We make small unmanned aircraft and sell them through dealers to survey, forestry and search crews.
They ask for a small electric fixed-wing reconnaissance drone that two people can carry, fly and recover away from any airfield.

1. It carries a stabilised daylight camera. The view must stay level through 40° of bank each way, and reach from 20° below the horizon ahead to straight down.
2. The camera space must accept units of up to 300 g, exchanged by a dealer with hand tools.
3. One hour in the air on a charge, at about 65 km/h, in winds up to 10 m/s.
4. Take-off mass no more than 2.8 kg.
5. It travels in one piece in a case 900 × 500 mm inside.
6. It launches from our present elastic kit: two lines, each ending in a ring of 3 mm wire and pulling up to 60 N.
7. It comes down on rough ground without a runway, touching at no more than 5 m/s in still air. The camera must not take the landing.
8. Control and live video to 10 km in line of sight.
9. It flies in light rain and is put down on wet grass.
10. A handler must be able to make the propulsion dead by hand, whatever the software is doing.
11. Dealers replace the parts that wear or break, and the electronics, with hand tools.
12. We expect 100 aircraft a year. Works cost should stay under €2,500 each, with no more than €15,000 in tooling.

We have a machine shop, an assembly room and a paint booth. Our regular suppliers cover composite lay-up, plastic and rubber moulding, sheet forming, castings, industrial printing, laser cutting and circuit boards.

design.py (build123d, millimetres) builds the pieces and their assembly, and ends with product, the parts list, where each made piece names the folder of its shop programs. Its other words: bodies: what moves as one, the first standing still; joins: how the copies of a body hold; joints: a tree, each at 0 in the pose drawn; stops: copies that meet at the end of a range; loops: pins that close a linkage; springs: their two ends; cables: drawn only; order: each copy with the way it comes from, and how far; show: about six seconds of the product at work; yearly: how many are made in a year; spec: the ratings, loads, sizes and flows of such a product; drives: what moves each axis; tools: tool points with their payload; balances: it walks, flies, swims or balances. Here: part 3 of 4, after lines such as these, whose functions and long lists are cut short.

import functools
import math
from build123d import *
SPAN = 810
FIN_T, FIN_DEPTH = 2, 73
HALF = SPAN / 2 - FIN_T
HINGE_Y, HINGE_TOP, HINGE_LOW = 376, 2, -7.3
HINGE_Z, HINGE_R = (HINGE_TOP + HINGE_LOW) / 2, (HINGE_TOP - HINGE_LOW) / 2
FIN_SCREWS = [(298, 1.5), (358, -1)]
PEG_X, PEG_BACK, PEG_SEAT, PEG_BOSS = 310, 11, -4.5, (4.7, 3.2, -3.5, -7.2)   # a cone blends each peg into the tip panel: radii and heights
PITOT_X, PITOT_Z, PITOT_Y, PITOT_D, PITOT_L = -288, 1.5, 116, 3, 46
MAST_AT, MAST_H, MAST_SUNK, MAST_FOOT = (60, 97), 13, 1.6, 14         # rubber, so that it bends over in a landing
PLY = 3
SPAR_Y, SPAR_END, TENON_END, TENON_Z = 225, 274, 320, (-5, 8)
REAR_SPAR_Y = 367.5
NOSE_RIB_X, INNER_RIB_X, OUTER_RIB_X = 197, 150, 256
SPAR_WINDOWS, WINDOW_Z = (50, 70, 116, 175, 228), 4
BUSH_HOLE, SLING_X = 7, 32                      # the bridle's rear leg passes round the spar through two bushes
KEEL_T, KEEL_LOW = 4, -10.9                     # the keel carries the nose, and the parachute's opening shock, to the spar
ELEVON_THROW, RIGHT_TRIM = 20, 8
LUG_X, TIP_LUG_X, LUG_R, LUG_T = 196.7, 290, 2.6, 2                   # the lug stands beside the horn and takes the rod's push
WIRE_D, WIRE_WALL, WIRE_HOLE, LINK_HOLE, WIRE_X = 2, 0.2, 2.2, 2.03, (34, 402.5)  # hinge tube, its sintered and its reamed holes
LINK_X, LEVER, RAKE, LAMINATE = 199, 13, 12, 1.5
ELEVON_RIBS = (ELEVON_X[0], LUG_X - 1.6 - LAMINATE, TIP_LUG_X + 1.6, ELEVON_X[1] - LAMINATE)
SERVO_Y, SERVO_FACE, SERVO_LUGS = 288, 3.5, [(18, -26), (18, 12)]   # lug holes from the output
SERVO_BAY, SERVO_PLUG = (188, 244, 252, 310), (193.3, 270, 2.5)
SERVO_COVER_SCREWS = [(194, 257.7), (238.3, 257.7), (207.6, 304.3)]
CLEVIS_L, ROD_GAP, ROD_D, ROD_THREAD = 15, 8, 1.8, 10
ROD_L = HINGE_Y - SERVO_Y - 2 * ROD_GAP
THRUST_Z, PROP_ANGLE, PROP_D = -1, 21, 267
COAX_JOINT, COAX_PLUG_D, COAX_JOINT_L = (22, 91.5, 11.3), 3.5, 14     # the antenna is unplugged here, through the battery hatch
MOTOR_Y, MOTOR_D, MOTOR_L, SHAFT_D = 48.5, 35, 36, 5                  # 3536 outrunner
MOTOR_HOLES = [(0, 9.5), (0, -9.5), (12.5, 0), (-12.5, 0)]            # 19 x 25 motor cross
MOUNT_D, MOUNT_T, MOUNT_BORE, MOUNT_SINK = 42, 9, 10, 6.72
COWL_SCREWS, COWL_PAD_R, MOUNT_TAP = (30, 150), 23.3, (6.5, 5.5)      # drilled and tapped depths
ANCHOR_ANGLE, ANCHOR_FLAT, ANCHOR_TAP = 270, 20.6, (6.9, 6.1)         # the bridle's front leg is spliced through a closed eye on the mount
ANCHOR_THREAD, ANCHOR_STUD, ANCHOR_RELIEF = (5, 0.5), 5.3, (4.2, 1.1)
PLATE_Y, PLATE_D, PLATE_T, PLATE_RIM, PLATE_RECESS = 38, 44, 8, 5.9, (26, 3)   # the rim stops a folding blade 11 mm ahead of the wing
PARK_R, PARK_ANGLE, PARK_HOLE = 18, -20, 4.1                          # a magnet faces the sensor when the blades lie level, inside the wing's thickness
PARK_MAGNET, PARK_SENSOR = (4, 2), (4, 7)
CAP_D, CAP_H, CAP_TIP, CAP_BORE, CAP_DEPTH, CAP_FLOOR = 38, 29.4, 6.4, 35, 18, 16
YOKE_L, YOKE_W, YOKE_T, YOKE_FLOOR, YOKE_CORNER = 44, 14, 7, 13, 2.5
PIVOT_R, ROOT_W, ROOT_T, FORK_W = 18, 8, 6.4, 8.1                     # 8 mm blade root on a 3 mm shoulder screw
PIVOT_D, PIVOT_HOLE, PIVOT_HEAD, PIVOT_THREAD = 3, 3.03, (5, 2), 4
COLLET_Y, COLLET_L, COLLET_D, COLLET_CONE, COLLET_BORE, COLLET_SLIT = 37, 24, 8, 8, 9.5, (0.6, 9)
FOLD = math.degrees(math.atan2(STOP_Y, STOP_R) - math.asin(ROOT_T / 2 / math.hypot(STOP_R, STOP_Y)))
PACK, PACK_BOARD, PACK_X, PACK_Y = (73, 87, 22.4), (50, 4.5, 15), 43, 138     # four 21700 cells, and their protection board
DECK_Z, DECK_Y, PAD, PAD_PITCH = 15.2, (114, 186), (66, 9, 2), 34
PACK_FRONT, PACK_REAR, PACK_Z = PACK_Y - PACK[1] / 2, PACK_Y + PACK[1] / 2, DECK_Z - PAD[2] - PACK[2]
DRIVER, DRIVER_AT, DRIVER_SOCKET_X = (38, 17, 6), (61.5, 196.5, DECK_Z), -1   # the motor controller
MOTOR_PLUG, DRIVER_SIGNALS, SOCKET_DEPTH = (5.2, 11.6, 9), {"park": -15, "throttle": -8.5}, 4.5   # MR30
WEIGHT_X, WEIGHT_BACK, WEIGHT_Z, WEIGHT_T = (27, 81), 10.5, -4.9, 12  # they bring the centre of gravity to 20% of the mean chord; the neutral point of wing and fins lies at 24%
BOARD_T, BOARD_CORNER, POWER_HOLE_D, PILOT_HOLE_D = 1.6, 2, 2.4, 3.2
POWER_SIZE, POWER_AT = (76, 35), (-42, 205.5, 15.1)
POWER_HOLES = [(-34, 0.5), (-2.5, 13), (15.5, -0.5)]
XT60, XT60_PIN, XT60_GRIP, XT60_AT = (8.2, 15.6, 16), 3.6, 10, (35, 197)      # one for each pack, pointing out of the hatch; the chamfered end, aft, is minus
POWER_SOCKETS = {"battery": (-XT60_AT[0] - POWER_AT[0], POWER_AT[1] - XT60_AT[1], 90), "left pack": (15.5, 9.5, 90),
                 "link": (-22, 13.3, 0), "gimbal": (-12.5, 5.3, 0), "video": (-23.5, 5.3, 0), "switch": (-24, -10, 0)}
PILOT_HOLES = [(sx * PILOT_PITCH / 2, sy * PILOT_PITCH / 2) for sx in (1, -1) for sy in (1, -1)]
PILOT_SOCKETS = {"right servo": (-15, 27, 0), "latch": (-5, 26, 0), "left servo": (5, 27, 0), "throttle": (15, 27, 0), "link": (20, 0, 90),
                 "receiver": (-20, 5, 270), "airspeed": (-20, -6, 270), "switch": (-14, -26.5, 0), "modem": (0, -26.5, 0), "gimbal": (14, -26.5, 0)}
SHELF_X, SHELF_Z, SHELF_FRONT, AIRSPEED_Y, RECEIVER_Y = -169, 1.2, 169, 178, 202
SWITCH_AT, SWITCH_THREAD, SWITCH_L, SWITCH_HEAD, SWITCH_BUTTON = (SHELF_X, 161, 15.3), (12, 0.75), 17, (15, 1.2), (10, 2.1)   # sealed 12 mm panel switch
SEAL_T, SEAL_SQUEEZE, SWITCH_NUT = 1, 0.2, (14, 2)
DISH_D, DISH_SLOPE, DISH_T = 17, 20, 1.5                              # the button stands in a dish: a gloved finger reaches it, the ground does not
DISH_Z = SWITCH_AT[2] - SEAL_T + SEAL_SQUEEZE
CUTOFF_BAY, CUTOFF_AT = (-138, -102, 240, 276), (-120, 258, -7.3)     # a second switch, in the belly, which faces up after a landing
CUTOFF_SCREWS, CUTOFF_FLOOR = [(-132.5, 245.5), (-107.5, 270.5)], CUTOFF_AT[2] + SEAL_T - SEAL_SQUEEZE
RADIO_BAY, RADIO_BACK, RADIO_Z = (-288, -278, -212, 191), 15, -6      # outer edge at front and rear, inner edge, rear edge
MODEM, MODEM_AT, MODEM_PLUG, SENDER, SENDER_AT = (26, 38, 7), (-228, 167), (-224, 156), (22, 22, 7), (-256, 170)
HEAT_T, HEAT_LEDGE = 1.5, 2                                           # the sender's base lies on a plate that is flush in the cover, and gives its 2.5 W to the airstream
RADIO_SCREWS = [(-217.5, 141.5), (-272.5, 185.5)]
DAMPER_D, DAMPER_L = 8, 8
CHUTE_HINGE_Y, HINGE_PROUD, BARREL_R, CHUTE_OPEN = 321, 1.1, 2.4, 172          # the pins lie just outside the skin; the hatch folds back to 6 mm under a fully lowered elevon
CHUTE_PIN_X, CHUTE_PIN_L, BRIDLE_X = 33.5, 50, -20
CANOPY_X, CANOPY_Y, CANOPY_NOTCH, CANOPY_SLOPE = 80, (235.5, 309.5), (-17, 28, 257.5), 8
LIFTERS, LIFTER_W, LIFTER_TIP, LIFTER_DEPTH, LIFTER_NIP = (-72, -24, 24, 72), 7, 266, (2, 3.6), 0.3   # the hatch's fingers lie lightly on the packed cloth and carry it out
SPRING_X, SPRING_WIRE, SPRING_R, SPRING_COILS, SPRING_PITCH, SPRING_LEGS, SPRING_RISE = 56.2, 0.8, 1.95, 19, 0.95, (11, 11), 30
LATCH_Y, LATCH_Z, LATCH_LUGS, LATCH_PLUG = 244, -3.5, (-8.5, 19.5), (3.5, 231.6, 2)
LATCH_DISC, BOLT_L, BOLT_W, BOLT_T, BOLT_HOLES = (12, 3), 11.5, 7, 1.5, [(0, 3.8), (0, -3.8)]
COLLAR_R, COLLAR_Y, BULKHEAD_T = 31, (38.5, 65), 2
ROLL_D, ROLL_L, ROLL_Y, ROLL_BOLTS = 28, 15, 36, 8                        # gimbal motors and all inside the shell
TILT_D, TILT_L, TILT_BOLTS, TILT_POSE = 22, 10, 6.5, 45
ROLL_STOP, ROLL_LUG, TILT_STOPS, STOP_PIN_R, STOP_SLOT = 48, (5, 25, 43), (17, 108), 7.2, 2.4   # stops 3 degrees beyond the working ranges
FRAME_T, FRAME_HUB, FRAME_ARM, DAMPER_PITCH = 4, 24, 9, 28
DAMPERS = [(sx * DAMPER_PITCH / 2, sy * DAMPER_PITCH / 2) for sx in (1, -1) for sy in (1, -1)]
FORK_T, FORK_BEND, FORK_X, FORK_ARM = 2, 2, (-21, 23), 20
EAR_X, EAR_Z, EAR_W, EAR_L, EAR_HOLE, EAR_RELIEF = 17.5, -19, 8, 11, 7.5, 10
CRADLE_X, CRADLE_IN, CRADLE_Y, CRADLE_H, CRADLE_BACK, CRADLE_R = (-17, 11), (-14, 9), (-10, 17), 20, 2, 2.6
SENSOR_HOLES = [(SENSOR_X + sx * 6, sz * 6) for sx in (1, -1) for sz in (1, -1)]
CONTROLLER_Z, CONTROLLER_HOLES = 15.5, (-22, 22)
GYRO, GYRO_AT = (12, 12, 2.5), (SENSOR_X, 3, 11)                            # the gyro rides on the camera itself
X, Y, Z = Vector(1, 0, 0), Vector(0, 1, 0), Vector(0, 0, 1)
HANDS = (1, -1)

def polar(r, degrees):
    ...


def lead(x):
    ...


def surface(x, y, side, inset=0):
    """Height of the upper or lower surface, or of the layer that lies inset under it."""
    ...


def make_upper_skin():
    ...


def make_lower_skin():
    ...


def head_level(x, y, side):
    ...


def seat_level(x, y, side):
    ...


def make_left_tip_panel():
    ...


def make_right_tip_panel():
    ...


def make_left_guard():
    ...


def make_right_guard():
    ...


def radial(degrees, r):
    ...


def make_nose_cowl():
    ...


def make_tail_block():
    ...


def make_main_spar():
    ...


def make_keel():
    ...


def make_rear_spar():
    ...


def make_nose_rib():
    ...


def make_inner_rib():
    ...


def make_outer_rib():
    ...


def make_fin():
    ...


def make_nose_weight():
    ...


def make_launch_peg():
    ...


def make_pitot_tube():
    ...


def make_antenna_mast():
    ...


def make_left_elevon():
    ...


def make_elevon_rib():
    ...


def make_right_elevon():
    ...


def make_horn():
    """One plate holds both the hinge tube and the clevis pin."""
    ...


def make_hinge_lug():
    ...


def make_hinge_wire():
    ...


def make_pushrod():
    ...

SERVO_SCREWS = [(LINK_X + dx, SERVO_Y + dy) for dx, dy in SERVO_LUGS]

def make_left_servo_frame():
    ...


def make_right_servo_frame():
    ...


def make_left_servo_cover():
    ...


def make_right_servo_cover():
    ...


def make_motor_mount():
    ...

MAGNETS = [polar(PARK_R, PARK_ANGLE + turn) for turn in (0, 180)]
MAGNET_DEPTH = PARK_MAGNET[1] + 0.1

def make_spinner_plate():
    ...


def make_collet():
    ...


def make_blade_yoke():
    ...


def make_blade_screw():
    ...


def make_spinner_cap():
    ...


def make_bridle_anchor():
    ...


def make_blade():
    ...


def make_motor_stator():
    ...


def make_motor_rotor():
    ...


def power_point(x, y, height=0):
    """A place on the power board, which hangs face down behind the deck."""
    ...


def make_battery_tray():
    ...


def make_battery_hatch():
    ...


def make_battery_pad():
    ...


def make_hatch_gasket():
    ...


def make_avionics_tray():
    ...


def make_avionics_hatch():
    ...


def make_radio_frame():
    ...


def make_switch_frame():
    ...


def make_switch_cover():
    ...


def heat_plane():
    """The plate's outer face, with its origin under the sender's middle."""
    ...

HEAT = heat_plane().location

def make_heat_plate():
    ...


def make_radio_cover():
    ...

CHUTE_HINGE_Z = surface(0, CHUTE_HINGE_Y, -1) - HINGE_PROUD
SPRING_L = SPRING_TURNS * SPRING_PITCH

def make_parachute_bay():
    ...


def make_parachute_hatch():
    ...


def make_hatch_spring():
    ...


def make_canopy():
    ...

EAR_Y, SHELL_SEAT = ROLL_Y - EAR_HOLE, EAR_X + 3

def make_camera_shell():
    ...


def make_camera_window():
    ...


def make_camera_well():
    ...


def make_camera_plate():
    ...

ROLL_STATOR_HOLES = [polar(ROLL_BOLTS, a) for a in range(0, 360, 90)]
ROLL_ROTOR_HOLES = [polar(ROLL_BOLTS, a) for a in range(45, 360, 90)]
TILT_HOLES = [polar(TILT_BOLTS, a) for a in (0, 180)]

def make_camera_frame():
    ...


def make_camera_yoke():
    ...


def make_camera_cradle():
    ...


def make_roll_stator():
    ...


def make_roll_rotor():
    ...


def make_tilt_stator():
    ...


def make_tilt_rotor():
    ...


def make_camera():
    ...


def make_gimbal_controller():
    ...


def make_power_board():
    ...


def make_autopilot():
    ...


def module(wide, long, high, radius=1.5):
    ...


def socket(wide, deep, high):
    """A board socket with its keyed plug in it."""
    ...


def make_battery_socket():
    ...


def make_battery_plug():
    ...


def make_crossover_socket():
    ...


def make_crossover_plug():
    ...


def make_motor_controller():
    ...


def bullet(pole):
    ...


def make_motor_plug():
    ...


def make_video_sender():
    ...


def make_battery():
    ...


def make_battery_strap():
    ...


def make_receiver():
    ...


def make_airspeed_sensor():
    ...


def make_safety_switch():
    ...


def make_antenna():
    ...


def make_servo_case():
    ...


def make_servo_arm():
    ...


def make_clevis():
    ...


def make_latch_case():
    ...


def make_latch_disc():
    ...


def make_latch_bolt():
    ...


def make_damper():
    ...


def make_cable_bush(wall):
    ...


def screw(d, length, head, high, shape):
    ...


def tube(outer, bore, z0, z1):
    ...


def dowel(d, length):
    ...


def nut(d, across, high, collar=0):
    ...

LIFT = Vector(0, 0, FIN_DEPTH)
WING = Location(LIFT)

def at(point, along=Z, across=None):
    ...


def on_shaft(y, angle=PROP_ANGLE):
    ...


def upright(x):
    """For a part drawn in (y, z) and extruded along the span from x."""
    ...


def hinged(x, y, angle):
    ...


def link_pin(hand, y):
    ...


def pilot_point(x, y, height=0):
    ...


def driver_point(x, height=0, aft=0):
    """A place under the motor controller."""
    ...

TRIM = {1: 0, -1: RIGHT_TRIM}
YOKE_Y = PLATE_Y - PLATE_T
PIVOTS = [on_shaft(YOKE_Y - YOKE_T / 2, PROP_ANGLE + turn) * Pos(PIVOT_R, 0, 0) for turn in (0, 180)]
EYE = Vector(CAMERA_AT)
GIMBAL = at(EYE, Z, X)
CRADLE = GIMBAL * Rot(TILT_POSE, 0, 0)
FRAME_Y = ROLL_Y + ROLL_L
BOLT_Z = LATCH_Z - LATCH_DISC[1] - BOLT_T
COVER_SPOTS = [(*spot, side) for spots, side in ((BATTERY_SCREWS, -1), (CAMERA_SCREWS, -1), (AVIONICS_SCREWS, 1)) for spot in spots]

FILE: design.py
PANEL_SPOTS = [*((hand * x, y) for hand in HANDS for x, y in SERVO_COVER_SCREWS), *RADIO_SCREWS, *CUTOFF_SCREWS]
DRIVER_PLACE = at(DRIVER_AT, -Z, X)
POWER = at(POWER_AT, -Z, X)
PILOT = at(pilot_point(0, 0, -BOARD_T), Z, X)
XT60_PLACES = [at((hand * XT60_AT[0], XT60_AT[1], POWER_AT[2] - BOARD_T), -Z, -Y) for hand in HANDS]
XT30_PLACE = at(power_point(*POWER_SOCKETS["left pack"][:2]), -Z, -Y)
SENDER_PLUG, ANTENNA_PLUG = (Vector(x, way * SENDER[1] / 2, HEAT_T + SENDER[2] / 2) for x, way in ((0, 1), (6, -1)))
CAMERA_PLUG = EYE + Vector(0, COLLAR_Y[1] + 3 + BOARD_T + 4.25 / 2, CONTROLLER_Z + 5)
CHUTE_HINGE = at((0, CHUTE_HINGE_Y, CHUTE_HINGE_Z), Z, X)
SPRINGS = [CHUTE_HINGE * Pos(hand * SPRING_X, 0, 0) * Rot(-SPRING_RISE, 0, 0) for hand in HANDS]
MAST_TOP = Vector(*MAST_AT, surface(*MAST_AT, 1) + MAST_H)


def facing(place, point, along, across=None):
    return place * Location(Plane(point, x_dir=across, z_dir=along))


def plugged(place, sockets, *names):
    return [place * Pos(*sockets[name][:2], BOARD_T) * Rot(0, 0, sockets[name][2]) for name in names]


if __name__ == "__main__":
    nose_rib, inner_rib, outer_rib, fin, launch_peg = make_nose_rib(), make_inner_rib(), make_outer_rib(), make_fin(), make_launch_peg()
    horn, hinge_lug, hinge_wire, pushrod, clevis = make_horn(), make_hinge_lug(), make_hinge_wire(), make_pushrod(), make_clevis()
    servo_case, servo_arm, blade, hatch_spring, damper = make_servo_case(), make_servo_arm(), make_blade(), make_hatch_spring(), make_damper()
    battery, strap, nose_weight, cable_bush = make_battery(), make_battery_strap(), make_nose_weight(), make_cable_bush(FRAME_T)
    cover_screw, fin_screw, tapping_screw = screw(2, 6, 4.5, 1.25, "flat"), screw(2.5, 6, 5, 2.1, "pan"), screw(2.2, 6.5, 4.2, 1.8, "pan")
    motor_screw, cowl_screw, damper_screw = screw(3, 14, MOUNT_SINK, 1.86, "flat"), screw(2.5, 6, 4.7, 1.4, "button"), screw(3, 5, 5.7, 1.65, "button")
    gimbal_screw, frame_screw = screw(2, 5, 4, 1.6, "pan"), screw(2, 8, 4, 1.6, "pan")
    cover_insert, fin_insert, damper_insert = tube(3, 2, -3, 0), tube(3.5, 2.5, -4, 0), tube(4, 3, -4, 0)
    blade_screw, clevis_pin, hatch_pin = make_blade_screw(), dowel(2, 5), dowel(2, CHUTE_PIN_L)
    servo_socket, link_socket, signal_socket, six_pole_socket = socket(7.9, 4.5, 8), socket(19.9, 4.5, 8), socket(8.25, 4.25, 6), socket(10.75, 4.25, 6)
    elevon_rib, battery_pad, battery_socket, battery_plug = make_elevon_rib(), make_battery_pad(), make_battery_socket(), make_battery_plug()
    switch_socket, safety_switch = socket(9.5, 4.25, 6), make_safety_switch()
    switch_seal, switch_nut = tube(SWITCH_HEAD[0], SWITCH_THREAD[0], -SEAL_T, 0), nut(SWITCH_THREAD[0], *SWITCH_NUT)
    assembly = Compound(children=[
        WING * make_lower_skin(),  # Lower skin-1
        WING * make_upper_skin(),  # Upper skin-1
        at((0, SPAR_Y + PLY, 0), -Y, X) * make_main_spar(),  # Main spar-1
        at((0, REAR_SPAR_Y + PLY, 0), -Y, X) * make_rear_spar(),  # Rear spar-1
        upright(-KEEL_T / 2) * make_keel(),  # Keel-1
        *[upright(x) * nose_rib for x in (NOSE_RIB_X, -NOSE_RIB_X - PLY)],  # Nose rib
        *[upright(x) * inner_rib for x in (INNER_RIB_X, -INNER_RIB_X - PLY)],  # Inner rib
        *[upright(x) * outer_rib for x in (OUTER_RIB_X, -OUTER_RIB_X - PLY)],  # Outer rib
        WING * make_left_tip_panel(),  # Left tip panel-1
        WING * make_right_tip_panel(),  # Right tip panel-1
        WING * make_left_guard(),  # Left guard-1
        WING * make_right_guard(),  # Right guard-1
        WING * make_nose_cowl(),  # Nose cowl-1
        WING * make_tail_block(),  # Tail block-1

        *[at((0, 0, WEIGHT_Z + (hand < 0) * WEIGHT_T), Z * hand, X * hand) * nose_weight for hand in HANDS],  # Nose weight
        *[upright(x) * fin for x in (HALF, -HALF - FIN_T)],  # Fin
        *[at((hand * HALF, y, z), X * hand) * fin_insert for hand in HANDS for y, z in FIN_SCREWS],  # Fin insert
        *[at((hand * SPAN / 2, y, z), X * hand) * fin_screw for hand in HANDS for y, z in FIN_SCREWS],  # Fin screw
        *[at((hand * PEG_X, lead(PEG_X) + PEG_BACK, PEG_SEAT), -Z) * launch_peg for hand in HANDS],  # Launch peg
        at((PITOT_X, PITOT_Y, PITOT_Z), Y, X) * make_pitot_tube(),  # Pitot tube-1
        WING * make_antenna_mast(),  # Antenna mast-1
        at(MAST_TOP) * make_antenna(),  # Antenna-1
        at(COAX_JOINT, X) * dowel(COAX_PLUG_D, COAX_JOINT_L),  # Antenna socket-1
        hinged(0, HINGE_Y, TRIM[1]) * make_left_elevon(),  # Left elevon-1
        hinged(0, HINGE_Y, TRIM[-1]) * make_right_elevon(),  # Right elevon-1
        *[facing(hinged(hand * LINK_X - LAMINATE / 2, HINGE_Y, TRIM[hand]), (0, 0, 0), X, Y) * horn for hand in HANDS],  # Horn
        *[facing(hinged(hand * (x + LAMINATE / 2) - LAMINATE / 2, HINGE_Y, TRIM[hand]), (0, 0, 0), X, Y) * elevon_rib for hand in HANDS for x in ELEVON_RIBS],  # Elevon rib
        *[at((hand * LUG_X - LUG_T / 2, HINGE_Y, HINGE_Z), X, Y) * hinge_lug for hand in HANDS],  # Hinge lug
        *[at((hand * WIRE_X[0], HINGE_Y, HINGE_Z), X * hand, -Y) * hinge_wire for hand in HANDS],  # Hinge wire
        WING * make_left_servo_frame(),  # Left servo frame-1
        WING * make_right_servo_frame(),  # Right servo frame-1
        WING * make_left_servo_cover(),  # Left servo cover-1
        WING * make_right_servo_cover(),  # Right servo cover-1
        *[at((hand * LINK_X, SERVO_Y, HINGE_Z), Z * hand, X * hand) * servo_case for hand in HANDS],  # Servo case
        *[hinged(hand * LINK_X, SERVO_Y, RAKE + TRIM[hand]) * Rot(0, 0, 90 - 90 * hand) * servo_arm for hand in HANDS],  # Servo arm
        *[at((hand * x, y, HINGE_Z - 1), -Z) * tapping_screw for hand in HANDS for x, y in SERVO_SCREWS],  # Servo screw
        *[at((hand * SERVO_PLUG[0], *SERVO_PLUG[1:]), -Z, Y) * servo_socket for hand in HANDS],  # Servo plug
        *[at(link_pin(hand, SERVO_Y) + Y * ROD_GAP, Y) * pushrod for hand in HANDS],  # Pushrod
        *[at(link_pin(hand, y), Z, X * way) * clevis for hand in HANDS for y, way in ((SERVO_Y, 1), (HINGE_Y, -1))],  # Clevis
        *[at(link_pin(hand, y) + Y * way * CLEVIS_L, Y * way, X) * nut(2, 4, 1.6) for hand in HANDS for y, way in ((SERVO_Y, 1), (HINGE_Y, -1))],  # Lock nut
        *[at(link_pin(hand, y) - X * 2.5, X) * clevis_pin for hand in HANDS for y in (SERVO_Y, HINGE_Y)],  # Clevis pin
        on_shaft(MOTOR_Y, 0) * make_motor_mount(),  # Motor mount-1
        on_shaft(MOTOR_Y, 0) * Pos(*polar(PARK_R, PARK_ANGLE), MOUNT_T - PARK_SENSOR[1]) * dowel(*PARK_SENSOR),  # Park sensor-1
        on_shaft(MOTOR_Y, 0) * make_motor_stator(),  # Motor stator-1
        on_shaft(MOTOR_Y) * make_motor_rotor(),  # Motor rotor-1
        *[on_shaft(MOTOR_Y - MOUNT_T, 0) * Pos(x, y, 0) * motor_screw for x, y in MOTOR_HOLES],  # Motor screw
        *[at(*radial(angle, COWL_PAD_R)) * cowl_screw for angle in COWL_SCREWS],  # Cowl screw
        at(*radial(ANCHOR_ANGLE, ANCHOR_FLAT), X) * make_bridle_anchor(),  # Bridle anchor-1
        *[at((hand * SLING_X, SPAR_Y, WINDOW_Z), -Y) * cable_bush for hand in HANDS],  # Bridle bush
        on_shaft(COLLET_Y) * make_collet(),  # Collet-1
        on_shaft(PLATE_Y) * make_spinner_plate(),  # Spinner plate-1
        *[on_shaft(PLATE_Y) * Pos(x, y, MAGNET_DEPTH - PARK_MAGNET[1]) * dowel(*PARK_MAGNET) for x, y in MAGNETS],  # Park magnet
        on_shaft(YOKE_Y) * make_blade_yoke(),  # Blade yoke-1
        on_shaft(YOKE_Y - YOKE_T) * nut(COLLET_D, 13, 6.8),  # Prop nut-1
        *[pivot * blade for pivot in PIVOTS],  # Blade
        *[facing(pivot, (0, -YOKE_W / 2, 0), -Y) * blade_screw for pivot in PIVOTS],  # Blade screw
        *[facing(pivot, (0, YOKE_W / 2, 0), Y, Z) * nut(2, 4, 1.6, 0.6) for pivot in PIVOTS],  # Blade nut
        on_shaft(YOKE_Y + 1) * make_spinner_cap(),  # Spinner cap-1
        on_shaft(YOKE_Y + 1 - CAP_H) * screw(3, 16, 5.7, 1.65, "button"),  # Spinner screw-1
        WING * make_battery_tray(),  # Battery tray-1
        WING * make_battery_hatch(),  # Battery hatch-1
        *[at((hand * PACK_X, PACK_Y, PACK_Z), Z, X) * battery for hand in HANDS],  # Battery
        *[at((hand * PACK_X, PACK_Y, PACK_Z), Z, X) * strap for hand in HANDS],  # Battery strap
        *[at((hand * PACK_X, PACK_Y + way * PAD_PITCH / 2, DECK_Z - PAD[2]), Z, X) * battery_pad for hand in HANDS for way in (-1, 1)],  # Battery pad
        DRIVER_PLACE * make_motor_controller(),  # Motor controller-1
        DRIVER_PLACE * make_motor_plug(),  # Motor plug-1
        DRIVER_PLACE * bullet("plus"),  # Plus plug-1
        DRIVER_PLACE * bullet("minus"),  # Minus plug-1
        at(driver_point(DRIVER_SIGNALS["throttle"]), -Z, Y) * servo_socket,  # Throttle plug-1
        at(driver_point(DRIVER_SIGNALS["park"]), -Z, Y) * signal_socket,  # Park plug-1
        POWER * make_power_board(),  # Power board-1
        *[at(power_point(*hole), -Z) * tapping_screw for hole in POWER_HOLES],  # Board screw
        *[place * battery_socket for place in XT60_PLACES],  # Battery socket
        *[place * battery_plug for place in XT60_PLACES],  # Battery plug
        XT30_PLACE * make_crossover_socket(),  # Crossover socket-1
        XT30_PLACE * make_crossover_plug(),  # Crossover plug-1
        WING * make_avionics_tray(),  # Avionics tray-1
        WING * make_avionics_hatch(),  # Avionics hatch-1
        WING * make_hatch_gasket(),  # Hatch gasket-1
        PILOT * make_autopilot(),  # Autopilot-1
        *[at(pilot_point(*hole, -BOARD_T - DAMPER_L)) * damper_insert for hole in PILOT_HOLES],  # Damper insert
        *[at(pilot_point(*hole, -BOARD_T - DAMPER_L)) * damper for hole in PILOT_HOLES],  # Autopilot damper
        *[at(pilot_point(*hole)) * damper_screw for hole in PILOT_HOLES],  # Autopilot screw
        *[place * servo_socket for place in plugged(PILOT, PILOT_SOCKETS, "right servo", "left servo")],  # Servo socket
        *[place * socket(7, 4.25, 6) for place in plugged(PILOT, PILOT_SOCKETS, "latch")],  # Latch socket
        *[place * socket(5.9, 4.5, 8) for place in plugged(PILOT, PILOT_SOCKETS, "throttle")],  # Throttle socket
        *[place * switch_socket for place in plugged(PILOT, PILOT_SOCKETS, "switch") + plugged(POWER, POWER_SOCKETS, "switch")],  # Switch socket
        *[place * link_socket for place in plugged(PILOT, PILOT_SOCKETS, "link") + plugged(POWER, POWER_SOCKETS, "link")],  # Link socket
        *[place * signal_socket for place in plugged(PILOT, PILOT_SOCKETS, "airspeed", "modem", "gimbal") + plugged(POWER, POWER_SOCKETS, "gimbal", "video")],  # Signal socket
        *[place * six_pole_socket for place in plugged(PILOT, PILOT_SOCKETS, "receiver")],  # Receiver socket
        at((SHELF_X, RECEIVER_Y, SHELF_Z), Z, X) * make_receiver(),  # Satellite receiver-1
        at((SHELF_X, AIRSPEED_Y, SHELF_Z), Z, X) * make_airspeed_sensor(),  # Airspeed sensor-1
        *[at(spot, way) * safety_switch for spot, way in ((SWITCH_AT, Z), (CUTOFF_AT, -Z))],  # Safety switch
        *[at(spot, way) * switch_seal for spot, way in ((SWITCH_AT, Z), (CUTOFF_AT, -Z))],  # Switch seal
        *[at((*spot[:2], z), way, Y) * switch_nut for spot, z, way in ((SWITCH_AT, DISH_Z - DISH_T, -Z), (CUTOFF_AT, CUTOFF_FLOOR + DISH_T, Z))],  # Switch nut
        WING * make_radio_frame(),  # Radio frame-1
        WING * make_radio_cover(),  # Radio cover-1
        WING * make_switch_frame(),  # Switch frame-1
        WING * make_switch_cover(),  # Switch cover-1
        at((*MODEM_AT, RADIO_Z), Z, X) * module(*MODEM),  # Modem-1
        WING * HEAT * make_heat_plate(),  # Heat plate-1
        WING * HEAT * Pos(0, 0, HEAT_T) * make_video_sender(),  # Video sender-1
        at((*MODEM_PLUG, RADIO_Z + MODEM[2]), Z, X) * signal_socket,  # Radio plug-1
        facing(WING * HEAT, SENDER_PLUG, Y, X) * six_pole_socket,  # Sender plug-1
        facing(WING * HEAT, ANTENNA_PLUG, -Y) * dowel(COAX_PLUG_D, 5),  # Antenna plug-1
        WING * make_parachute_bay(),  # Parachute bay-1
        WING * make_parachute_hatch(),  # Parachute hatch-1
        *[at((hand * CHUTE_PIN_X, CHUTE_HINGE_Y, CHUTE_HINGE_Z), X * hand) * hatch_pin for hand in HANDS],  # Hatch pin
        *[place * hatch_spring for place in SPRINGS],  # Hatch spring
        at((0, LATCH_Y, LATCH_Z), Z, X) * make_latch_case(),  # Latch case-1
        at((0, LATCH_Y, LATCH_Z), Z, X) * make_latch_disc(),  # Latch disc-1
        at(LATCH_PLUG, -X, Z) * servo_socket,  # Latch plug-1
        at((0, LATCH_Y, BOLT_Z), Z, X) * make_latch_bolt(),  # Latch bolt-1
        *[at((x, LATCH_Y + y, BOLT_Z), -Z) * screw(2, 4, 4, 1.6, "pan") for x, y in BOLT_HOLES],  # Bolt screw
        *[at((x, LATCH_Y, LATCH_Z + 4), -Z) * tapping_screw for x in LATCH_LUGS],  # Latch screw
        WING * make_canopy(),  # Canopy-1
        WING * make_camera_well(),  # Camera well-1
        WING * make_camera_plate(),  # Camera plate-1
        *[at((x, y, seat_level(x, y, side)), Z * side) * cover_insert for x, y, side in COVER_SPOTS],  # Cover insert
        *[at((x, y, head_level(x, y, side)), Z * side) * cover_screw for x, y, side in COVER_SPOTS],  # Cover screw
        *[at((x, y, seat_level(x, y, -1)), -Z) * cover_insert for x, y in PANEL_SPOTS],  # Panel insert
        *[at((x, y, head_level(x, y, -1)), -Z) * cover_screw for x, y in PANEL_SPOTS],  # Panel screw
        facing(GIMBAL, (0, FRAME_Y, 0), Y, X) * make_camera_frame(),  # Camera frame-1
        facing(GIMBAL, (0, FRAME_Y + FRAME_T, 0), Y) * cable_bush,  # Cable bush-1
        *[facing(GIMBAL, (x, FRAME_Y + FRAME_T, z), Y) * damper for x, z in DAMPERS],  # Camera damper
        *[facing(GIMBAL, (x, COLLAR_Y[1], z), Y) * damper_screw for x, z in DAMPERS],  # Damper screw
        facing(GIMBAL, (0, COLLAR_Y[1] + 3, CONTROLLER_Z), Y, X) * make_gimbal_controller(),  # Gimbal controller-1
        *[facing(GIMBAL, (x, COLLAR_Y[1] + 3 + BOARD_T, CONTROLLER_Z), Y) * tapping_screw for x in CONTROLLER_HOLES],  # Controller screw
        at(CAMERA_PLUG, Z, X) * socket(13.25, 4.25, 6),  # Camera plug-1
        facing(GIMBAL, (0, FRAME_Y, 0), -Y, X) * make_roll_stator(),  # Roll stator-1
        facing(GIMBAL, (0, ROLL_Y, 0), Y, X) * make_roll_rotor(),  # Roll rotor-1
        *[facing(GIMBAL, (x, FRAME_Y + FRAME_T, z), Y) * frame_screw for x, z in ROLL_STATOR_HOLES],  # Frame screw
        GIMBAL * make_camera_yoke(),  # Camera yoke-1
        facing(GIMBAL, (0, ROLL_Y - FORK_T, 0), -Y) * make_cable_bush(FORK_T),  # Yoke bush-1
        *[facing(GIMBAL, (x, ROLL_Y - FORK_T, z), -Y) * gimbal_screw for x, z in ROLL_ROTOR_HOLES],  # Yoke screw
        facing(GIMBAL, (FORK_X[1] - FORK_T, 0, 0), -X, Y) * make_tilt_stator(),  # Tilt stator-1
        *[facing(GIMBAL, (FORK_X[1], y, z), X) * gimbal_screw for y, z in TILT_HOLES],  # Tilt screw
        facing(CRADLE, (CRADLE_X[1], 0, 0), X, Z) * make_tilt_rotor(),  # Tilt rotor-1
        CRADLE * make_camera_cradle(),  # Camera cradle-1
        *[facing(CRADLE, (CRADLE_IN[1], y, z), -X) * gimbal_screw for z, y in TILT_HOLES],  # Cradle screw
        CRADLE * make_camera(),  # Camera-1
        *[facing(CRADLE, (x, CRADLE_Y[1], z), Y) * gimbal_screw for x, z in SENSOR_HOLES],  # Camera screw
        CRADLE * Pos(GYRO_AT) * module(*GYRO),  # Camera gyro-1
        facing(GIMBAL, (FORK_X[0] - 0.5, 0, 0), X) * tube(7, 4.36, 0, 3),  # Bearing outer ring-1
        facing(GIMBAL, (FORK_X[0] - 0.5, 0, 0), X) * tube(4.3, 3, 0, 3),  # Bearing inner ring-1
        facing(GIMBAL, (CRADLE_IN[0] - 8, 0, 0), X) * dowel(3, 8),  # Tilt pin-1
        facing(CRADLE, (CRADLE_IN[0] - 8, STOP_PIN_R, 0), X) * dowel(2, 8),  # Stop pin-1
        GIMBAL * make_camera_shell(),  # Camera shell-1
        GIMBAL * make_camera_window(),  # Camera window-1
        *[facing(GIMBAL, (hand * SHELL_SEAT, EAR_Y, EAR_Z), X * hand) * gimbal_screw for hand in HANDS],  # Shell screw
    ])


# ---------------------------------------------------------------- Product

def world(point):
    return [round(v, 3) for v in Vector(point) + LIFT]


def some(name, *numbers):
    return [f"{name}-{n}" for n in numbers]


def every(name, count):
    return some(name, *range(1, count + 1))


def made(name, material, finish, **more):
    return {name: {"folder": name.lower().replace(" ", "_"), "material": material, "finish": finish, **more}}


def unit(bought, grams, finish, **more):
    return {"bought": bought, "grams": grams, "finish": finish, **more}


def thread(d, pitch, start, end, male=False):
    return {"male": male, "d": d, "pitch": pitch, "from": list(start), "to": list(end)}


def tapped(d, pitch, holes, z0, z1):
    return [thread(d, pitch, (x, y, z0), (x, y, z1)) for x, y in holes]


def cable(d, finish, *points):
    """A lead through points on the airframe, or on the body named before the point's x, y, z."""
    bodies = [p[0] if isinstance(p, tuple) and isinstance(p[0], str) else "airframe" for p in points]
    spots = [Vector(p[-3:]) if isinstance(p, tuple) else p for p in points]
    legs = [(b - a).normalized() for a, b in zip(spots, spots[1:])]
    ways = [legs[0], *((a + b).normalized() for a, b in zip(legs, legs[1:])), legs[-1]]
    return {"d": d, "finish": finish, "through": [[body, world(spot), [round(v, 3) for v in way]] for body, spot, way in zip(bodies, spots, ways)]}


def ribbon(*points, signals=("orange rubber",)):
    """Signal, plus and minus cores, side by side."""
    spots = [Vector(p) for p in points]
    ways = [b - a for a, b in zip([spots[0], *spots], [*spots[1:], spots[-1]])]
    sides = [way.cross(Z).normalized() if way.cross(Z).length > 0.01 else X for way in ways]
    cores = [*signals, RED_WIRE, BLACK_WIRE]
    return [cable(1, finish, *(spot + side * (k - (len(cores) - 1) / 2) for spot, side in zip(spots, sides))) for k, finish in enumerate(cores)]


def pilot_plug(name, high):
    return [pilot_point(*PILOT_SOCKETS[name][:2], high + rise) for rise in (0, 0.5)]


def power_plug(name, high):
    return [power_point(*POWER_SOCKETS[name][:2], high + rise) for rise in (0, 0.5)]


def servo_way(hand):
    x, y, z = SERVO_PLUG
    return [(hand * dx, dy, dz) for dx, dy, dz in ((151.5, 244, 3), (166, 250, 4), (176, 266, 6), (185, y, 7), (x - 2.5, y, z + 4), (x - 0.2, y, z + 1), (x, y, z))]


def camera_way(k):
    """A turn of slack over the roll motor, so that the camera unit is plugged in outside the wing."""
    turn = [(x, y, z + 2.1 * k) for x, y, z in ((103, 204, 11), (111, 193, 11.5), (130, 190, 11.5), (149, 192, 11.5), (153, 201, 12))]
    x, y, z = CAMERA_PLUG + X * 3 * k
    return [(96, 211 + 2.3 * k, 8 + k), *turn, (143 + k, 206 + 1.6 * k, 14.5 + k), (x + 2, 211, z + 7.2), (x, y - 3, z + 7.6), (x, y, z + 6)]


def on_plate(point):
    return (HEAT * Pos(point)).position


def driver_plug(name, high):
    return [driver_point(DRIVER_SIGNALS[name], high + rise) for rise in (0.5, 0)]


def phase_way(k):
    """Behind the grille, along the keel and round the left pack's socket."""
    x, y, z = DRIVER_AT
    return [(dx, dy, dz + 3 * k) for dx, dy, dz in ((17.2, 51.5, -1), (21.5, 55.5, -0.6), (22.8, 64, -0.5), (22.8, 84, -0.5), (20, 89.6, 2.5), (12, 89.8, 7), (6.2, 92.6, 8.8), (4.9, 98, 9), (4.8, 106, 8.8),
                                                    (3.8, 125, 8.5), (3.8, 150, 8.5), (4.2, 182, 0.5), (8, 198, 0.5), (20, 207.3, 3.5), (35, 208.2, 4.5), (51, 208.5, 4.7),
                                                    (x - 2.5, y + 9.5, 4.7), (x + DRIVER_SOCKET_X, y + MOTOR_PLUG[1] / 2, z - DRIVER[2] - MOTOR_PLUG[2] / 2))]


def on_camera(*point):
    return "camera", *((CRADLE * Pos(point)).position - LIFT)


def put(copies, way=None, travel=40, **more):
    step = {"put": [copies] if isinstance(copies, str) else copies, **more}
    if isinstance(way, list):
        return {**step, "path": way}
    return {**step, "from": [round(v, 4) for v in Vector(way).normalized()], "travel": travel} if way else step


def group(name, steps, way, travel=40):
    return [{"group": name, "steps": steps}, put(f"@{name}", way, travel)]


def glued(base, *others):
    return [[base, other, "glue"] for other in others]


def pressed(base, others):
    return [[other, base, "press"] for other in others]


WHITE, GREY, BLACK, METAL, BARE = "#e9edf1 paint", "#8794a3 plastic", "black plastic", "aluminium", "white plastic"
RED_WIRE, BLACK_WIRE, THIN_WIRE, CORD = "red rubber", "black rubber", "grey rubber", "#2a2f38 fabric"
SIDES = (("Left", 1, 1), ("Right", 2, -1))
RADIAL = Vector(polar(1, PROP_ANGLE)[0], 0, polar(1, PROP_ANGLE)[1])
TANGENT = RADIAL.cross(Y)
LENS = Vector(0, *polar(1, 180 + TILT_POSE))
CANOPY_WAY = Vector(0, *polar(1, 180 - CANOPY_SLOPE))
HEAT_UP = heat_plane().z_dir
MOTOR = "brushless outrunner motor 3536, 900 rpm/V, 14.4 V 430 W"
SERVO = "digital wing servo 30 x 10, metal gears, 6 V 0.6 N m"
LATCH = "micro servo 23 x 12, metal gears, 5 V 0.25 N m"
ROLL = "hollow-shaft gimbal motor 28 x 15 with magnetic encoder, 12 V 5 W"
TILT = "gimbal motor 22 x 10 with magnetic encoder, 12 V 3 W"
DAMPER = unit("vibration damper bobbin 8 x 8, M3 stud and M3 socket", 1.1, "black rubber",
              threads=[thread(3, 0.5, (0, 0, 0), (0, 0, -4), True), thread(3, 0.5, (0, 0, DAMPER_L), (0, 0, DAMPER_L - 4.2))])

pieces = {}
for name in ("Left tip panel", "Right tip panel", "Nose cowl", "Tail block", "Left servo cover", "Right servo cover", "Battery hatch",
             "Avionics hatch", "Radio cover", "Switch cover", "Parachute hatch", "Camera plate", "Camera shell"):
    pieces |= made(name, "PA12", WHITE)
for name in ("Left servo frame", "Right servo frame", "Battery tray", "Avionics tray", "Radio frame", "Switch frame", "Parachute bay"):
    pieces |= made(name, "PA12", BARE)
for name in ("Left elevon", "Right elevon"):
    pieces |= made(name, "ABS", WHITE)
for name in ("Main spar", "Rear spar", "Nose rib", "Inner rib", "Outer rib"):
    pieces |= made(name, "plywood", "plywood")
for name in ("Horn", "Hinge lug", "Elevon rib"):
    pieces |= made(name, "phenolic laminate", "dark grey plastic")
for name in ("Upper skin", "Lower skin"):
    pieces |= made(name, "ASA", "#e9edf1 plastic")
for name in ("Left guard", "Right guard"):
    pieces |= made(name, "PA12", GREY)
for name in ("Power board", "Autopilot"):
    pieces |= made(name, "FR4", "green plastic")
pieces |= {
    **made("Fin", "plywood", WHITE),
    **made("Keel", "FR4", "#b7bd86 plastic"),
    **made("Nose weight", "mild steel S235", "zinc steel"),
    **made("Camera well", "PA12", BLACK),
    **made("Heat plate", "aluminium 5052-H32", WHITE),
    **made("Camera window", "PC", "#1c2129 plastic"),
    **made("Launch peg", "stainless steel 303", "blackened steel"),
    **made("Antenna mast", "rubber EPDM", "#e9edf1 rubber"),
    **made("Battery pad", "foam", "black rubber"),
    **made("Hinge wire", "stainless steel 304", "stainless steel"),
    **made("Pushrod", "stainless steel 304", "stainless steel", threads=[thread(2, 0.4, (0, 0, z), (0, 0, z + ROD_THREAD), True) for z in (0, ROD_L - ROD_THREAD)]),
    **made("Bridle anchor", "stainless steel 17-4PH", "stainless steel", threads=[thread(*ANCHOR_THREAD, (0, 0, -ANCHOR_RELIEF[1]), (0, 0, -ANCHOR_STUD), True)]),
    **made("Latch bolt", "stainless steel 304", "stainless steel"),
    **made("Hatch spring", "stainless spring steel 301", "stainless steel", flexible=True),
    **made("Motor mount", "stainless steel 303", "blackened steel",
           threads=[thread(*ANCHOR_THREAD, (0, -ANCHOR_FLAT, MOUNT_T / 2), (0, ANCHOR_TAP[1] - ANCHOR_FLAT, MOUNT_T / 2))]),
    **made("Spinner plate", "stainless steel 303", "stainless steel"),
    **made("Blade yoke", "stainless steel 303", "stainless steel"),
    **made("Collet", "aluminium 7075-T6", METAL),
    **made("Spinner cap", "aluminium 6061-T6", "black paint"),
    **made("Camera frame", "aluminium 6061-T6", "black aluminium"),
    **made("Camera yoke", "aluminium 5052-H32", "black aluminium"),
    **made("Camera cradle", "aluminium 6061-T6", "black aluminium"),
    "Motor stator": unit(MOTOR, 65, METAL, threads=tapped(3, 0.5, MOTOR_HOLES, 0, -6)),
    "Motor rotor": unit(MOTOR, 52, "blackened steel"),
    "Motor controller": unit("brushless speed controller 40 A, 14.4 V, with brake, propeller parking on a Hall input, bullet and MR30 sockets", 26, "blue plastic"),
    "Plus plug": unit("insulated 4 mm bullet plug with side exit, 50 A", 1.5, "red plastic"),
    "Minus plug": unit("insulated 3.5 mm bullet plug with side exit, 40 A", 1.3, BLACK),
    "Motor plug": unit("MR30 plug with side exit, 3 poles, 30 A", 2, "yellow plastic"),
    "Blade": unit("folding propeller blade 10.5 x 7 in, carbon-filled nylon, 8 mm root", 6.5, "#1c2129 plastic"),
    "Blade screw": unit("socket shoulder screw, shoulder 3 x 14, thread M2 x 4", 1.2, "stainless steel", material="stainless steel 303",
                        threads=[thread(2, 0.4, (0, 0, -YOKE_W), (0, 0, -YOKE_W - PIVOT_THREAD), True)]),
    "Park sensor": unit("Hall sensor potted in a 4 x 7 sleeve, with lead, 5 V", 0.4, BLACK),
    "Servo case": unit(SERVO, 26, BLACK),
    "Servo arm": unit(SERVO, 2, BARE),
    "Clevis": unit("clevis M2", 1.3, "zinc steel", threads=[thread(2, 0.4, (0, CLEVIS_L, 0), (0, 6.5, 0))]),
    "Latch case": unit(LATCH, 13, BLACK),
    "Latch disc": unit(LATCH, 1, METAL, threads=tapped(2, 0.4, BOLT_HOLES, -LATCH_DISC[1], -0.2)),
    "Roll stator": unit(ROLL, 18, "black aluminium", threads=tapped(2, 0.4, ROLL_STATOR_HOLES, 0, 4.5)),
    "Roll rotor": unit(ROLL, 17, "blackened steel", threads=tapped(2, 0.4, ROLL_ROTOR_HOLES, 0, 4.5)),
    "Tilt stator": unit(TILT, 9, "black aluminium", threads=tapped(2, 0.4, TILT_HOLES, 0, 4.5)),
    "Tilt rotor": unit(TILT, 8, "blackened steel", threads=tapped(2, 0.4, TILT_HOLES, 0, 4.5)),
    "Camera": unit("daylight video camera module with lens, 12 V 2 W", 24, BLACK, threads=[thread(2, 0.4, (x, CRADLE_Y[1] - CRADLE_BACK, z), (x, CRADLE_Y[1] - CRADLE_BACK - 4.5, z)) for x, z in SENSOR_HOLES]),
    "Gimbal controller": unit("two-axis gimbal controller module, 12 V 1.5 A", 8, "blue plastic"),
    "Battery": unit("lithium-ion battery pack 4S 14.4 V 5 Ah with fuse, protection and thermistor", 310, "blue plastic"),
    "Battery strap": unit("hook-and-loop strap 20 x 250 with buckle", 4, "red fabric", material="fabric"),
    "Battery socket": unit("XT60 socket, upright, 60 A", 4, "yellow plastic"),
    "Battery plug": unit("XT60 plug with grip cap and side exit, 60 A", 4, "yellow plastic"),
    "Crossover socket": unit("XT30 socket, upright, 30 A", 1, "yellow plastic"),
    "Crossover plug": unit("XT30 plug with side exit, 30 A", 1.2, "yellow plastic"),
    **{name: unit("JST PH socket with plug, 3 poles", 0.4, BARE) for name in ("Servo socket", "Throttle plug")},
    **{name: unit("JST PH in-line socket with plug, 3 poles", 0.4, BARE) for name in ("Servo plug", "Latch plug")},
    "Link socket": unit("JST PH socket with plug, 9 poles", 1, BARE),
    **{name: unit("JST GH socket with plug, 4 poles", 0.3, BARE) for name in ("Signal socket", "Radio plug", "Park plug")},
    "Latch socket": unit("JST GH socket with plug, 3 poles", 0.3, BARE),
    "Throttle socket": unit("JST PH socket with plug, 2 poles", 0.3, BARE),
    "Switch socket": unit("JST GH socket with plug, 5 poles", 0.4, BARE),
    **{name: unit("JST GH socket with plug, 6 poles", 0.4, BARE) for name in ("Receiver socket", "Sender plug")},
    "Camera plug": unit("JST GH socket with plug, 8 poles", 0.5, BARE),
    "Antenna plug": unit("MMCX socket with plug, 50 ohm", 0.5, "brass"),
    "Antenna socket": unit("MMCX in-line socket with plug, 50 ohm", 0.8, "brass"),
    "Camera gyro": unit("gyro and accelerometer module for gimbals, 3.3 V", 1, "blue plastic"),
    "Pitot tube": unit("pitot-static probe 3 x 46 with two hose nipples", 2, "nickel"),
    "Hatch gasket": unit("self-adhesive EPDM foam tape 3 x 1.5", 0.3, "black rubber", material="foam"),
    "Satellite receiver": unit("GNSS receiver module with patch antenna and compass, 5 V 0.3 W", 14, "#c9b48a plastic"),
    "Airspeed sensor": unit("air-data module, differential pressure sensor and barometer on its static port, 5 V", 4, BLACK),
    "Safety switch": unit("latching push-button safety switch for a 12 mm panel hole, IP67, 2 poles, with LED, 24 V 0.1 A", 5, "red plastic",
                          threads=[thread(*SWITCH_THREAD, (0, 0, 0), (0, 0, -9), True)]),
    "Switch seal": unit("EPDM sealing washer 12 x 15 x 1", 0.1, "black rubber", material="rubber EPDM"),
    "Switch nut": unit("panel nut M12 x 0.75", 0.9, "nickel", material="brass C360", threads=[thread(*SWITCH_THREAD, (0, 0, 0), (0, 0, SWITCH_NUT[1]))]),
    "Modem": unit("telemetry radio modem module with strip antenna, 5 V 2 W", 22, METAL),
    "Video sender": unit("video transmitter module with heat sink and flat metal base, 12 V 3 W", 14, METAL),
    "Antenna": unit("flexible stub antenna with a short lead, 50 ohm", 2, BLACK),
    "Canopy": unit("annular parachute 1.2 m with pulled-down apex, ripstop nylon, packed with its lines", 75, "orange fabric", material="fabric"),  # 1.1 m2 open, Cd 2: 4.3 m/s
    **{name: unit("nylon cable bush for a 7 mm hole", 0.1, BARE, material="PA6") for name in ("Cable bush", "Yoke bush", "Bridle bush")},
    "Autopilot damper": DAMPER,
    "Camera damper": DAMPER,
    "Bearing outer ring": {"bought": "BEARING 683"},
    "Bearing inner ring": {"bought": "BEARING 683"},
    "Panel screw": {"bought": "ISO10642 M2x6", "finish": "zinc steel"},
    "Fin screw": {"bought": "ISO7045 M2.5x6", "finish": "blackened steel"},
    "Cover screw": {"bought": "ISO10642 M2x6", "finish": "blackened steel"},
    **{name: {"bought": size} for size, names in {
        "INSERT M2x3": ["Cover insert", "Panel insert"], "INSERT M2.5x4": ["Fin insert"], "INSERT M3x4": ["Damper insert"],
        "TAPPING 2.2x6.5": ["Servo screw", "Board screw", "Latch screw", "Controller screw"],
        "ISO7045 M2x5": ["Yoke screw", "Tilt screw", "Cradle screw", "Camera screw", "Shell screw"], "ISO7045 M2x8": ["Frame screw"], "ISO7045 M2x4": ["Bolt screw"],
        "ISO7380 M2.5x6": ["Cowl screw"], "ISO7380 M3x5": ["Autopilot screw", "Damper screw"],
        "ISO10642 M3x14": ["Motor screw"], "ISO7380 M3x16": ["Spinner screw"], "ISO4032 M8x1": ["Prop nut"], "ISO4032 M2": ["Lock nut"], "ISO10511 M2": ["Blade nut"],
        "ISO2338 2x5": ["Clevis pin"], "ISO2338 2x8": ["Stop pin"], "ISO2338 2x50": ["Hatch pin"], "ISO2338 3x8": ["Tilt pin"], "MAGNET 4x2": ["Park magnet"]}.items() for name in names},
}

bodies = {
    "airframe": ["Lower skin-1"],
    "propeller": ["Motor rotor-1", "Collet-1", "Spinner plate-1", "Blade yoke-1", "Prop nut-1", *every("Blade screw", 2), *every("Blade nut", 2),
                  *every("Park magnet", 2), "Spinner cap-1", "Spinner screw-1"],
    "latch": ["Latch disc-1", "Latch bolt-1", *every("Bolt screw", 2)],
    "hatch": ["Parachute hatch-1"],
    "canopy": ["Canopy-1"],
    "camera housing": ["Roll rotor-1", "Camera yoke-1", "Yoke bush-1", *every("Yoke screw", 4), "Tilt stator-1", *every("Tilt screw", 2), "Bearing outer ring-1",
                       "Camera shell-1", "Camera window-1", *every("Shell screw", 2)],
    "camera": ["Tilt rotor-1", "Camera cradle-1", *every("Cradle screw", 2), "Camera-1", *every("Camera screw", 4), "Camera gyro-1",
               "Bearing inner ring-1", "Tilt pin-1", "Stop pin-1"],
}
joints = [
    {"name": "propeller", "type": "hinge", "on": "airframe", "moves": "propeller", "at": world((0, MOTOR_Y, THRUST_Z)), "axis": [0, -1, 0]},
    {"name": "camera roll", "type": "hinge", "on": "airframe", "moves": "camera housing", "at": world(EYE + Y * (FRAME_Y - 6)), "axis": [0, 1, 0], "range": [-ROLL_STOP, ROLL_STOP]},
    {"name": "camera tilt", "type": "hinge", "on": "camera housing", "moves": "camera", "at": world(EYE), "axis": [1, 0, 0], "range": [stop - TILT_POSE for stop in TILT_STOPS]},
    {"name": "latch", "type": "hinge", "on": "airframe", "moves": "latch", "at": world((0, LATCH_Y, LATCH_Z)), "axis": [0, 0, 1], "range": [0, 90]},
    {"name": "hatch", "type": "hinge", "on": "airframe", "moves": "hatch", "at": world((0, CHUTE_HINGE_Y, CHUTE_HINGE_Z)), "axis": [1, 0, 0], "range": [0, CHUTE_OPEN],
     "after": {"latch": 90}, "holds_by": ["Latch bolt-1", "Parachute hatch-1"], "lifted": True},
    {"name": "canopy", "type": "slide", "on": "hatch", "moves": "canopy", "at": world((0, LIFTER_TIP, 0)), "axis": list(CANOPY_WAY), "range": [0, 80],
     "after": {"latch": 90, "hatch": CHUTE_OPEN}, "comes_out": True, "holds_by": ["Canopy-1", "Parachute hatch-1"], "lifted": True},   # the airstream draws it off the open hatch
]
drives = [
    {"joint": "propeller", "by": ["Motor stator-1", "Motor rotor-1"], "rated": 0.22, "peak": 0.3, "speed": 66000},
    {"joint": "camera roll", "by": ["Roll stator-1", "Roll rotor-1"], "rated": 0.04, "peak": 0.06, "speed": 120},
    {"joint": "camera tilt", "by": ["Tilt stator-1", "Tilt rotor-1"], "rated": 0.02, "peak": 0.03, "speed": 120},
    {"joint": "latch", "by": ["Latch case-1", "Latch disc-1"], "rated": 0.2, "peak": 0.25, "speed": 500},
]
stops = [{"joint": "hatch", "at": CHUTE_OPEN, "between": ["Parachute bay-1", "Parachute hatch-1"]},
         *({"joint": "camera roll", "at": hand * ROLL_STOP, "between": ["Camera plate-1", "Camera shell-1"]} for hand in HANDS),
         *({"joint": "camera tilt", "at": stop - TILT_POSE, "between": ["Camera yoke-1", "Stop pin-1"]} for stop in TILT_STOPS)]
loops, springs = [], []
PILOT_PLUGS = [*every("Servo socket", 2), "Latch socket-1", "Throttle socket-1", "Switch socket-1", "Link socket-1", "Receiver socket-1", *every("Signal socket", 3)]
POWER_PLUGS = ["Battery socket-2", "Crossover socket-1", "Link socket-2", *some("Signal socket", 4, 5), "Switch socket-2"]
# Modem, video sender, motor controller, satellite receiver and air-data module are listed as glued, but thin double-sided tape holds them; the sender's conducts heat, and its plate is bare inside
# The propeller's nut, the bridle's eye and the screws that run in metal take medium thread-locker, which is not listed
joins = [
    *glued("Main spar-1", "Lower skin-1", "Upper skin-1", *every("Nose rib", 2), *every("Inner rib", 2), *every("Outer rib", 2)),
    *glued("Rear spar-1", "Lower skin-1", "Upper skin-1", *every("Inner rib", 2), *every("Outer rib", 2), *every("Hinge lug", 2), "Tail block-1"),
    *[join for base in ("Lower skin-1", "Upper skin-1") for join in glued(base, "Nose cowl-1", "Battery tray-1", "Avionics tray-1", "Parachute bay-1", "Camera well-1",
                                                                        *every("Nose rib", 2), *every("Inner rib", 2), *every("Outer rib", 2))],
    *glued("Keel-1", "Main spar-1", "Nose cowl-1", "Battery tray-1", "Upper skin-1"), *glued("Battery tray-1", "Main spar-1"),
    *glued("Radio frame-1", "Lower skin-1"), *pressed("Radio frame-1", some("Panel insert", 7, 8)),
    *glued("Switch frame-1", "Lower skin-1"), *pressed("Switch frame-1", some("Panel insert", 9, 10)),
    *glued("Radio cover-1", "Modem-1", "Heat plate-1"), *glued("Heat plate-1", "Video sender-1"),
    *glued("Modem-1", "Radio plug-1"), *glued("Video sender-1", "Sender plug-1", "Antenna plug-1"),
    *glued("Avionics tray-1", "Satellite receiver-1", "Airspeed sensor-1", "Hatch gasket-1", "Main spar-1", "Nose rib-2"),
    *glued("Antenna mast-1", "Upper skin-1"), *pressed("Antenna mast-1", ["Antenna-1"]), *glued("Nose cowl-1", "Antenna socket-1"),
    *glued("Right guard-1", "Pitot tube-1"),
    *glued("Nose cowl-1", *every("Nose weight", 2)), *glued("Main spar-1", *every("Bridle bush", 2)),
    *glued("Battery tray-1", "Motor controller-1", "Battery socket-1", *every("Battery pad", 4)),
    *glued("Camera shell-1", "Camera window-1"), *glued("Camera-1", "Camera gyro-1"), *glued("Gimbal controller-1", "Camera plug-1"),
    *pressed("Battery tray-1", some("Cover insert", 1, 2)), *pressed("Camera well-1", some("Cover insert", 3, 4, 5, 6)),
    *pressed("Avionics tray-1", some("Cover insert", 7, 8, 9, 10) + every("Damper insert", 4)),
    *glued("Spinner plate-1", *every("Park magnet", 2)), *glued("Motor mount-1", "Park sensor-1"), *glued("Parachute bay-1", *every("Hatch pin", 2), "Latch plug-1"),
    *glued("Camera yoke-1", "Bearing outer ring-1", "Yoke bush-1"), *glued("Camera frame-1", "Cable bush-1"), *pressed("Tilt pin-1", ["Camera cradle-1", "Bearing inner ring-1"]),
    *pressed("Camera cradle-1", ["Stop pin-1"]), *pressed("Motor controller-1", ["Motor plug-1", "Plus plug-1", "Minus plug-1"]),
    *glued("Motor controller-1", "Throttle plug-1", "Park plug-1"), *pressed("Crossover socket-1", ["Crossover plug-1"]),
    *[[copy, "Autopilot-1", "solder"] for copy in PILOT_PLUGS],
    *[[copy, "Power board-1", "solder"] for copy in POWER_PLUGS],
    ["Collet-1", "Motor rotor-1", "clamp"],
]
for Side, n, hand in SIDES:
    side, pins, covers, ribs = Side.lower(), (2 * n - 1, 2 * n), range(3 * n - 2, 3 * n + 1), some("Elevon rib", *range(4 * n - 3, 4 * n + 1))
    throw = [-ELEVON_THROW - TRIM[hand], ELEVON_THROW - TRIM[hand]]
    bodies |= {f"{side} blade": [f"Blade-{n}"], f"{side} servo arm": [f"Servo arm-{n}"], f"{side} elevon": [f"{Side} elevon-1", f"Horn-{n}", *ribs],
               f"{side} pushrod": [f"Pushrod-{n}", *some("Clevis", *pins), *some("Lock nut", *pins), *some("Clevis pin", *pins)]}
    joints += [
        {"name": f"{side} servo", "type": "hinge", "on": "airframe", "moves": f"{side} servo arm", "at": world((hand * LINK_X, SERVO_Y, HINGE_Z)), "axis": [1, 0, 0], "range": throw},
        {"name": f"{side} pushrod", "type": "hinge", "on": f"{side} servo arm", "moves": f"{side} pushrod", "at": world(link_pin(hand, SERVO_Y)), "axis": [1, 0, 0]},
        {"name": f"{side} elevon", "type": "hinge", "on": "airframe", "moves": f"{side} elevon", "at": world((hand * LINK_X, HINGE_Y, HINGE_Z)), "axis": [1, 0, 0]},
        {"name": f"{side} blade fold", "type": "hinge", "on": "propeller", "moves": f"{side} blade", "axis": list(TANGENT * hand), "range": [0, round(FOLD, 1)], "holds_by": "load",
         "at": world(RADIAL * hand * PIVOT_R + Vector(0, YOKE_Y - YOKE_T / 2, THRUST_Z))}]
    loops.append({"between": [f"{side} pushrod", f"{side} elevon"], "at": world(link_pin(hand, HINGE_Y)), "axis": [1, 0, 0]})
    drives.append({"joint": f"{side} servo", "by": [f"Servo case-{n}", f"Servo arm-{n}"], "rated": 0.45, "peak": 0.6, "speed": 450})
    stops += [{"joint": f"{side} blade fold", "at": angle, "between": [f"Blade-{n}", other]} for angle, other in ((0, "Blade yoke-1"), (round(FOLD, 1), "Spinner plate-1"))]
    springs.append({"copy": f"Hatch spring-{n}",
                    "from": ["airframe", world((hand * SPRING_X + SPRING_L / 2, CHUTE_HINGE_Y + SPRING_R, CHUTE_HINGE_Z + SPRING_LEGS[1]))],
                    "to": ["hatch", world((SPRINGS[n - 1] * Pos(-SPRING_L / 2, -SPRING_LEGS[0], -SPRING_R)).position - LIFT)]})
    joins += [*glued(f"{Side} tip panel-1", "Main spar-1", "Lower skin-1", "Upper skin-1", f"{Side} guard-1", f"Launch peg-{n}"),
              *glued(f"{Side} guard-1", "Lower skin-1", "Upper skin-1"),
              *glued(f"{Side} servo frame-1", "Lower skin-1", "Upper skin-1", f"Servo plug-{n}"),
              *pressed(f"{Side} servo frame-1", some("Panel insert", *covers)),
              *glued(f"{Side} elevon-1", f"Horn-{n}", *ribs), *pressed(f"Battery socket-{n}", [f"Battery plug-{n}"]), *pressed(f"{Side} tip panel-1", some("Fin insert", *pins)),
              *[[f"Clevis pin-{k}", f"Clevis-{k}", "press"] for k in pins], [f"Battery strap-{n}", f"Battery-{n}", "tie"], [f"Battery strap-{n}", "Battery tray-1", "tie"]]

# Until the upper skin is on, the lower skin is weighted into the bonding jig, a bed of the wing's shape that sets the twist and is pierced for nacelle, pegs, hinge and skids.
# The jig's pads fill the servo openings, and its pins stand in the screw posts of tray, well and frames. The avionics tray butts on rib and spar, and the skids place the parachute bay.
# The leads that cross the wing are laid before the upper skin goes on.
order = [
    put("Lower skin-1"),
    *group("skeleton", [
        put("Main spar-1"), put(every("Nose rib", 2), -Y), put(every("Inner rib", 2) + every("Outer rib", 2), Y), put("Rear spar-1", Y), put(every("Hinge lug", 2), Y),
        *group("centre", [put("Battery tray-1"), put(some("Cover insert", 1, 2), -Z), put("Keel-1", Y, 150),
                          *group("nose", [put("Nose cowl-1"), put("Antenna socket-1", [(0, 0, -6), (0, 40, -6)])], -Y)], -Y),
        *[step for Side, n, hand in SIDES for step in group(f"{Side} tip", [
            put(f"{Side} tip panel-1"), put(some("Fin insert", 2 * n - 1, 2 * n), X * hand), put(f"Launch peg-{n}", -Z)], X * hand, 70)]], Z, 60),
    *group("well", [put("Camera well-1"), put(some("Cover insert", 3, 4, 5, 6), -Z)], Z, 60),
    *group("avionics", [put("Avionics tray-1"), put(some("Cover insert", 7, 8, 9, 10) + every("Damper insert", 4), Z), put("Hatch gasket-1", Z)], Z, 60),
    *group("parachute", [
        put("Parachute bay-1"), put("Latch plug-1", -Z), put(["Latch case-1", "Latch disc-1"], -Z), put(every("Latch screw", 2), -Z), put("Latch bolt-1", -Z), put(every("Bolt screw", 2), -Z),
        *group("door", [put("Parachute hatch-1"), put(every("Hatch spring", 2), (0, 1, 1)), put("Canopy-1", CANOPY_WAY, 80)], [(0, -2.8, 0), (0, -2.8, -50)]),
        *(put(f"Hatch pin-{n}", X * hand, 60) for _, n, hand in SIDES)], Z, 60),
    put(every("Bridle bush", 2), [(0, -6, 0), (0, -6, 40)]),
    *group("radio seat", [put("Radio frame-1"), put(some("Panel insert", 7, 8), -Z)], Z),
    *group("switch seat", [put("Switch frame-1"), put(some("Panel insert", 9, 10), -Z)], Z),
    *[step for Side, n, hand in SIDES for step in group(f"{Side} servo seat", [
        put(f"{Side} servo frame-1"), put(some("Panel insert", *range(3 * n - 2, 3 * n + 1)), -Z)], Z)],
    put("Left guard-1", (0, -1, 0.7)), *group("probe", [put("Right guard-1"), put("Pitot tube-1", Y, 50)], (0, -1, 0.7), 60),
    put("Tail block-1", Y), put("Upper skin-1", Z, 60), put("Antenna mast-1", Z), put("Antenna-1", Z),
    *[step for Side, n, hand in SIDES for step in (
        *group(f"{Side} flap", [
            put(f"{Side} elevon-1"), *(put(f"Elevon rib-{4 * n - k}", X * hand * way, 160) for k, way in ((2, -1), (3, -1), (1, 1), (0, 1))),
            put(f"Horn-{n}", (0, *polar(1, TRIM[hand] - 90)))], Y, 60),
        put(f"Hinge wire-{n}", X * hand, 380), put(f"Fin-{n}", X * hand), put(some("Fin screw", 2 * n - 1, 2 * n), X * hand),
        *group(f"{Side} drive", [
            put(f"Pushrod-{n}"), *(put(f"{name}-{k}", way) for k, way in ((2 * n - 1, -Y), (2 * n, Y)) for name in ("Lock nut", "Clevis")),
            put([f"Servo case-{n}", f"Servo arm-{n}"], Z), put(f"Clevis pin-{2 * n - 1}", -X * hand)], -Z, 40),
        put(some("Servo screw", 2 * n - 1, 2 * n), -Z), put(f"Clevis pin-{2 * n}", -X * hand, 15), put(f"Servo plug-{n}", -Z),
        put(f"{Side} servo cover-1", -Z), put(some("Panel screw", *range(3 * n - 2, 3 * n + 1)), -Z))],
    put(every("Autopilot damper", 4), Z),
    *group("pilot", [put("Autopilot-1"), put(PILOT_PLUGS, Z)], Z, 40),
    put(every("Autopilot screw", 4), Z), put(["Satellite receiver-1", "Airspeed sensor-1"], Z),
    *group("lid", [put("Avionics hatch-1"), put("Switch seal-1", Z), put("Safety switch-1", Z), put("Switch nut-1", -Z)], Z),
    put(some("Cover screw", 7, 8, 9, 10), Z),
    *group("radios", [put("Radio cover-1"), put("Heat plate-1", -HEAT_UP), put("Modem-1", Z), put("Video sender-1", HEAT_UP),
                      put("Radio plug-1", Z), put(["Sender plug-1", "Antenna plug-1"], HEAT_UP)], -Z, 40),
    put(some("Panel screw", 7, 8), -Z),
    *group("belly switch", [put("Switch cover-1"), put("Switch seal-2", -Z), put("Safety switch-2", -Z), put("Switch nut-2", Z)], -Z, 40),
    put(some("Panel screw", 9, 10), -Z),
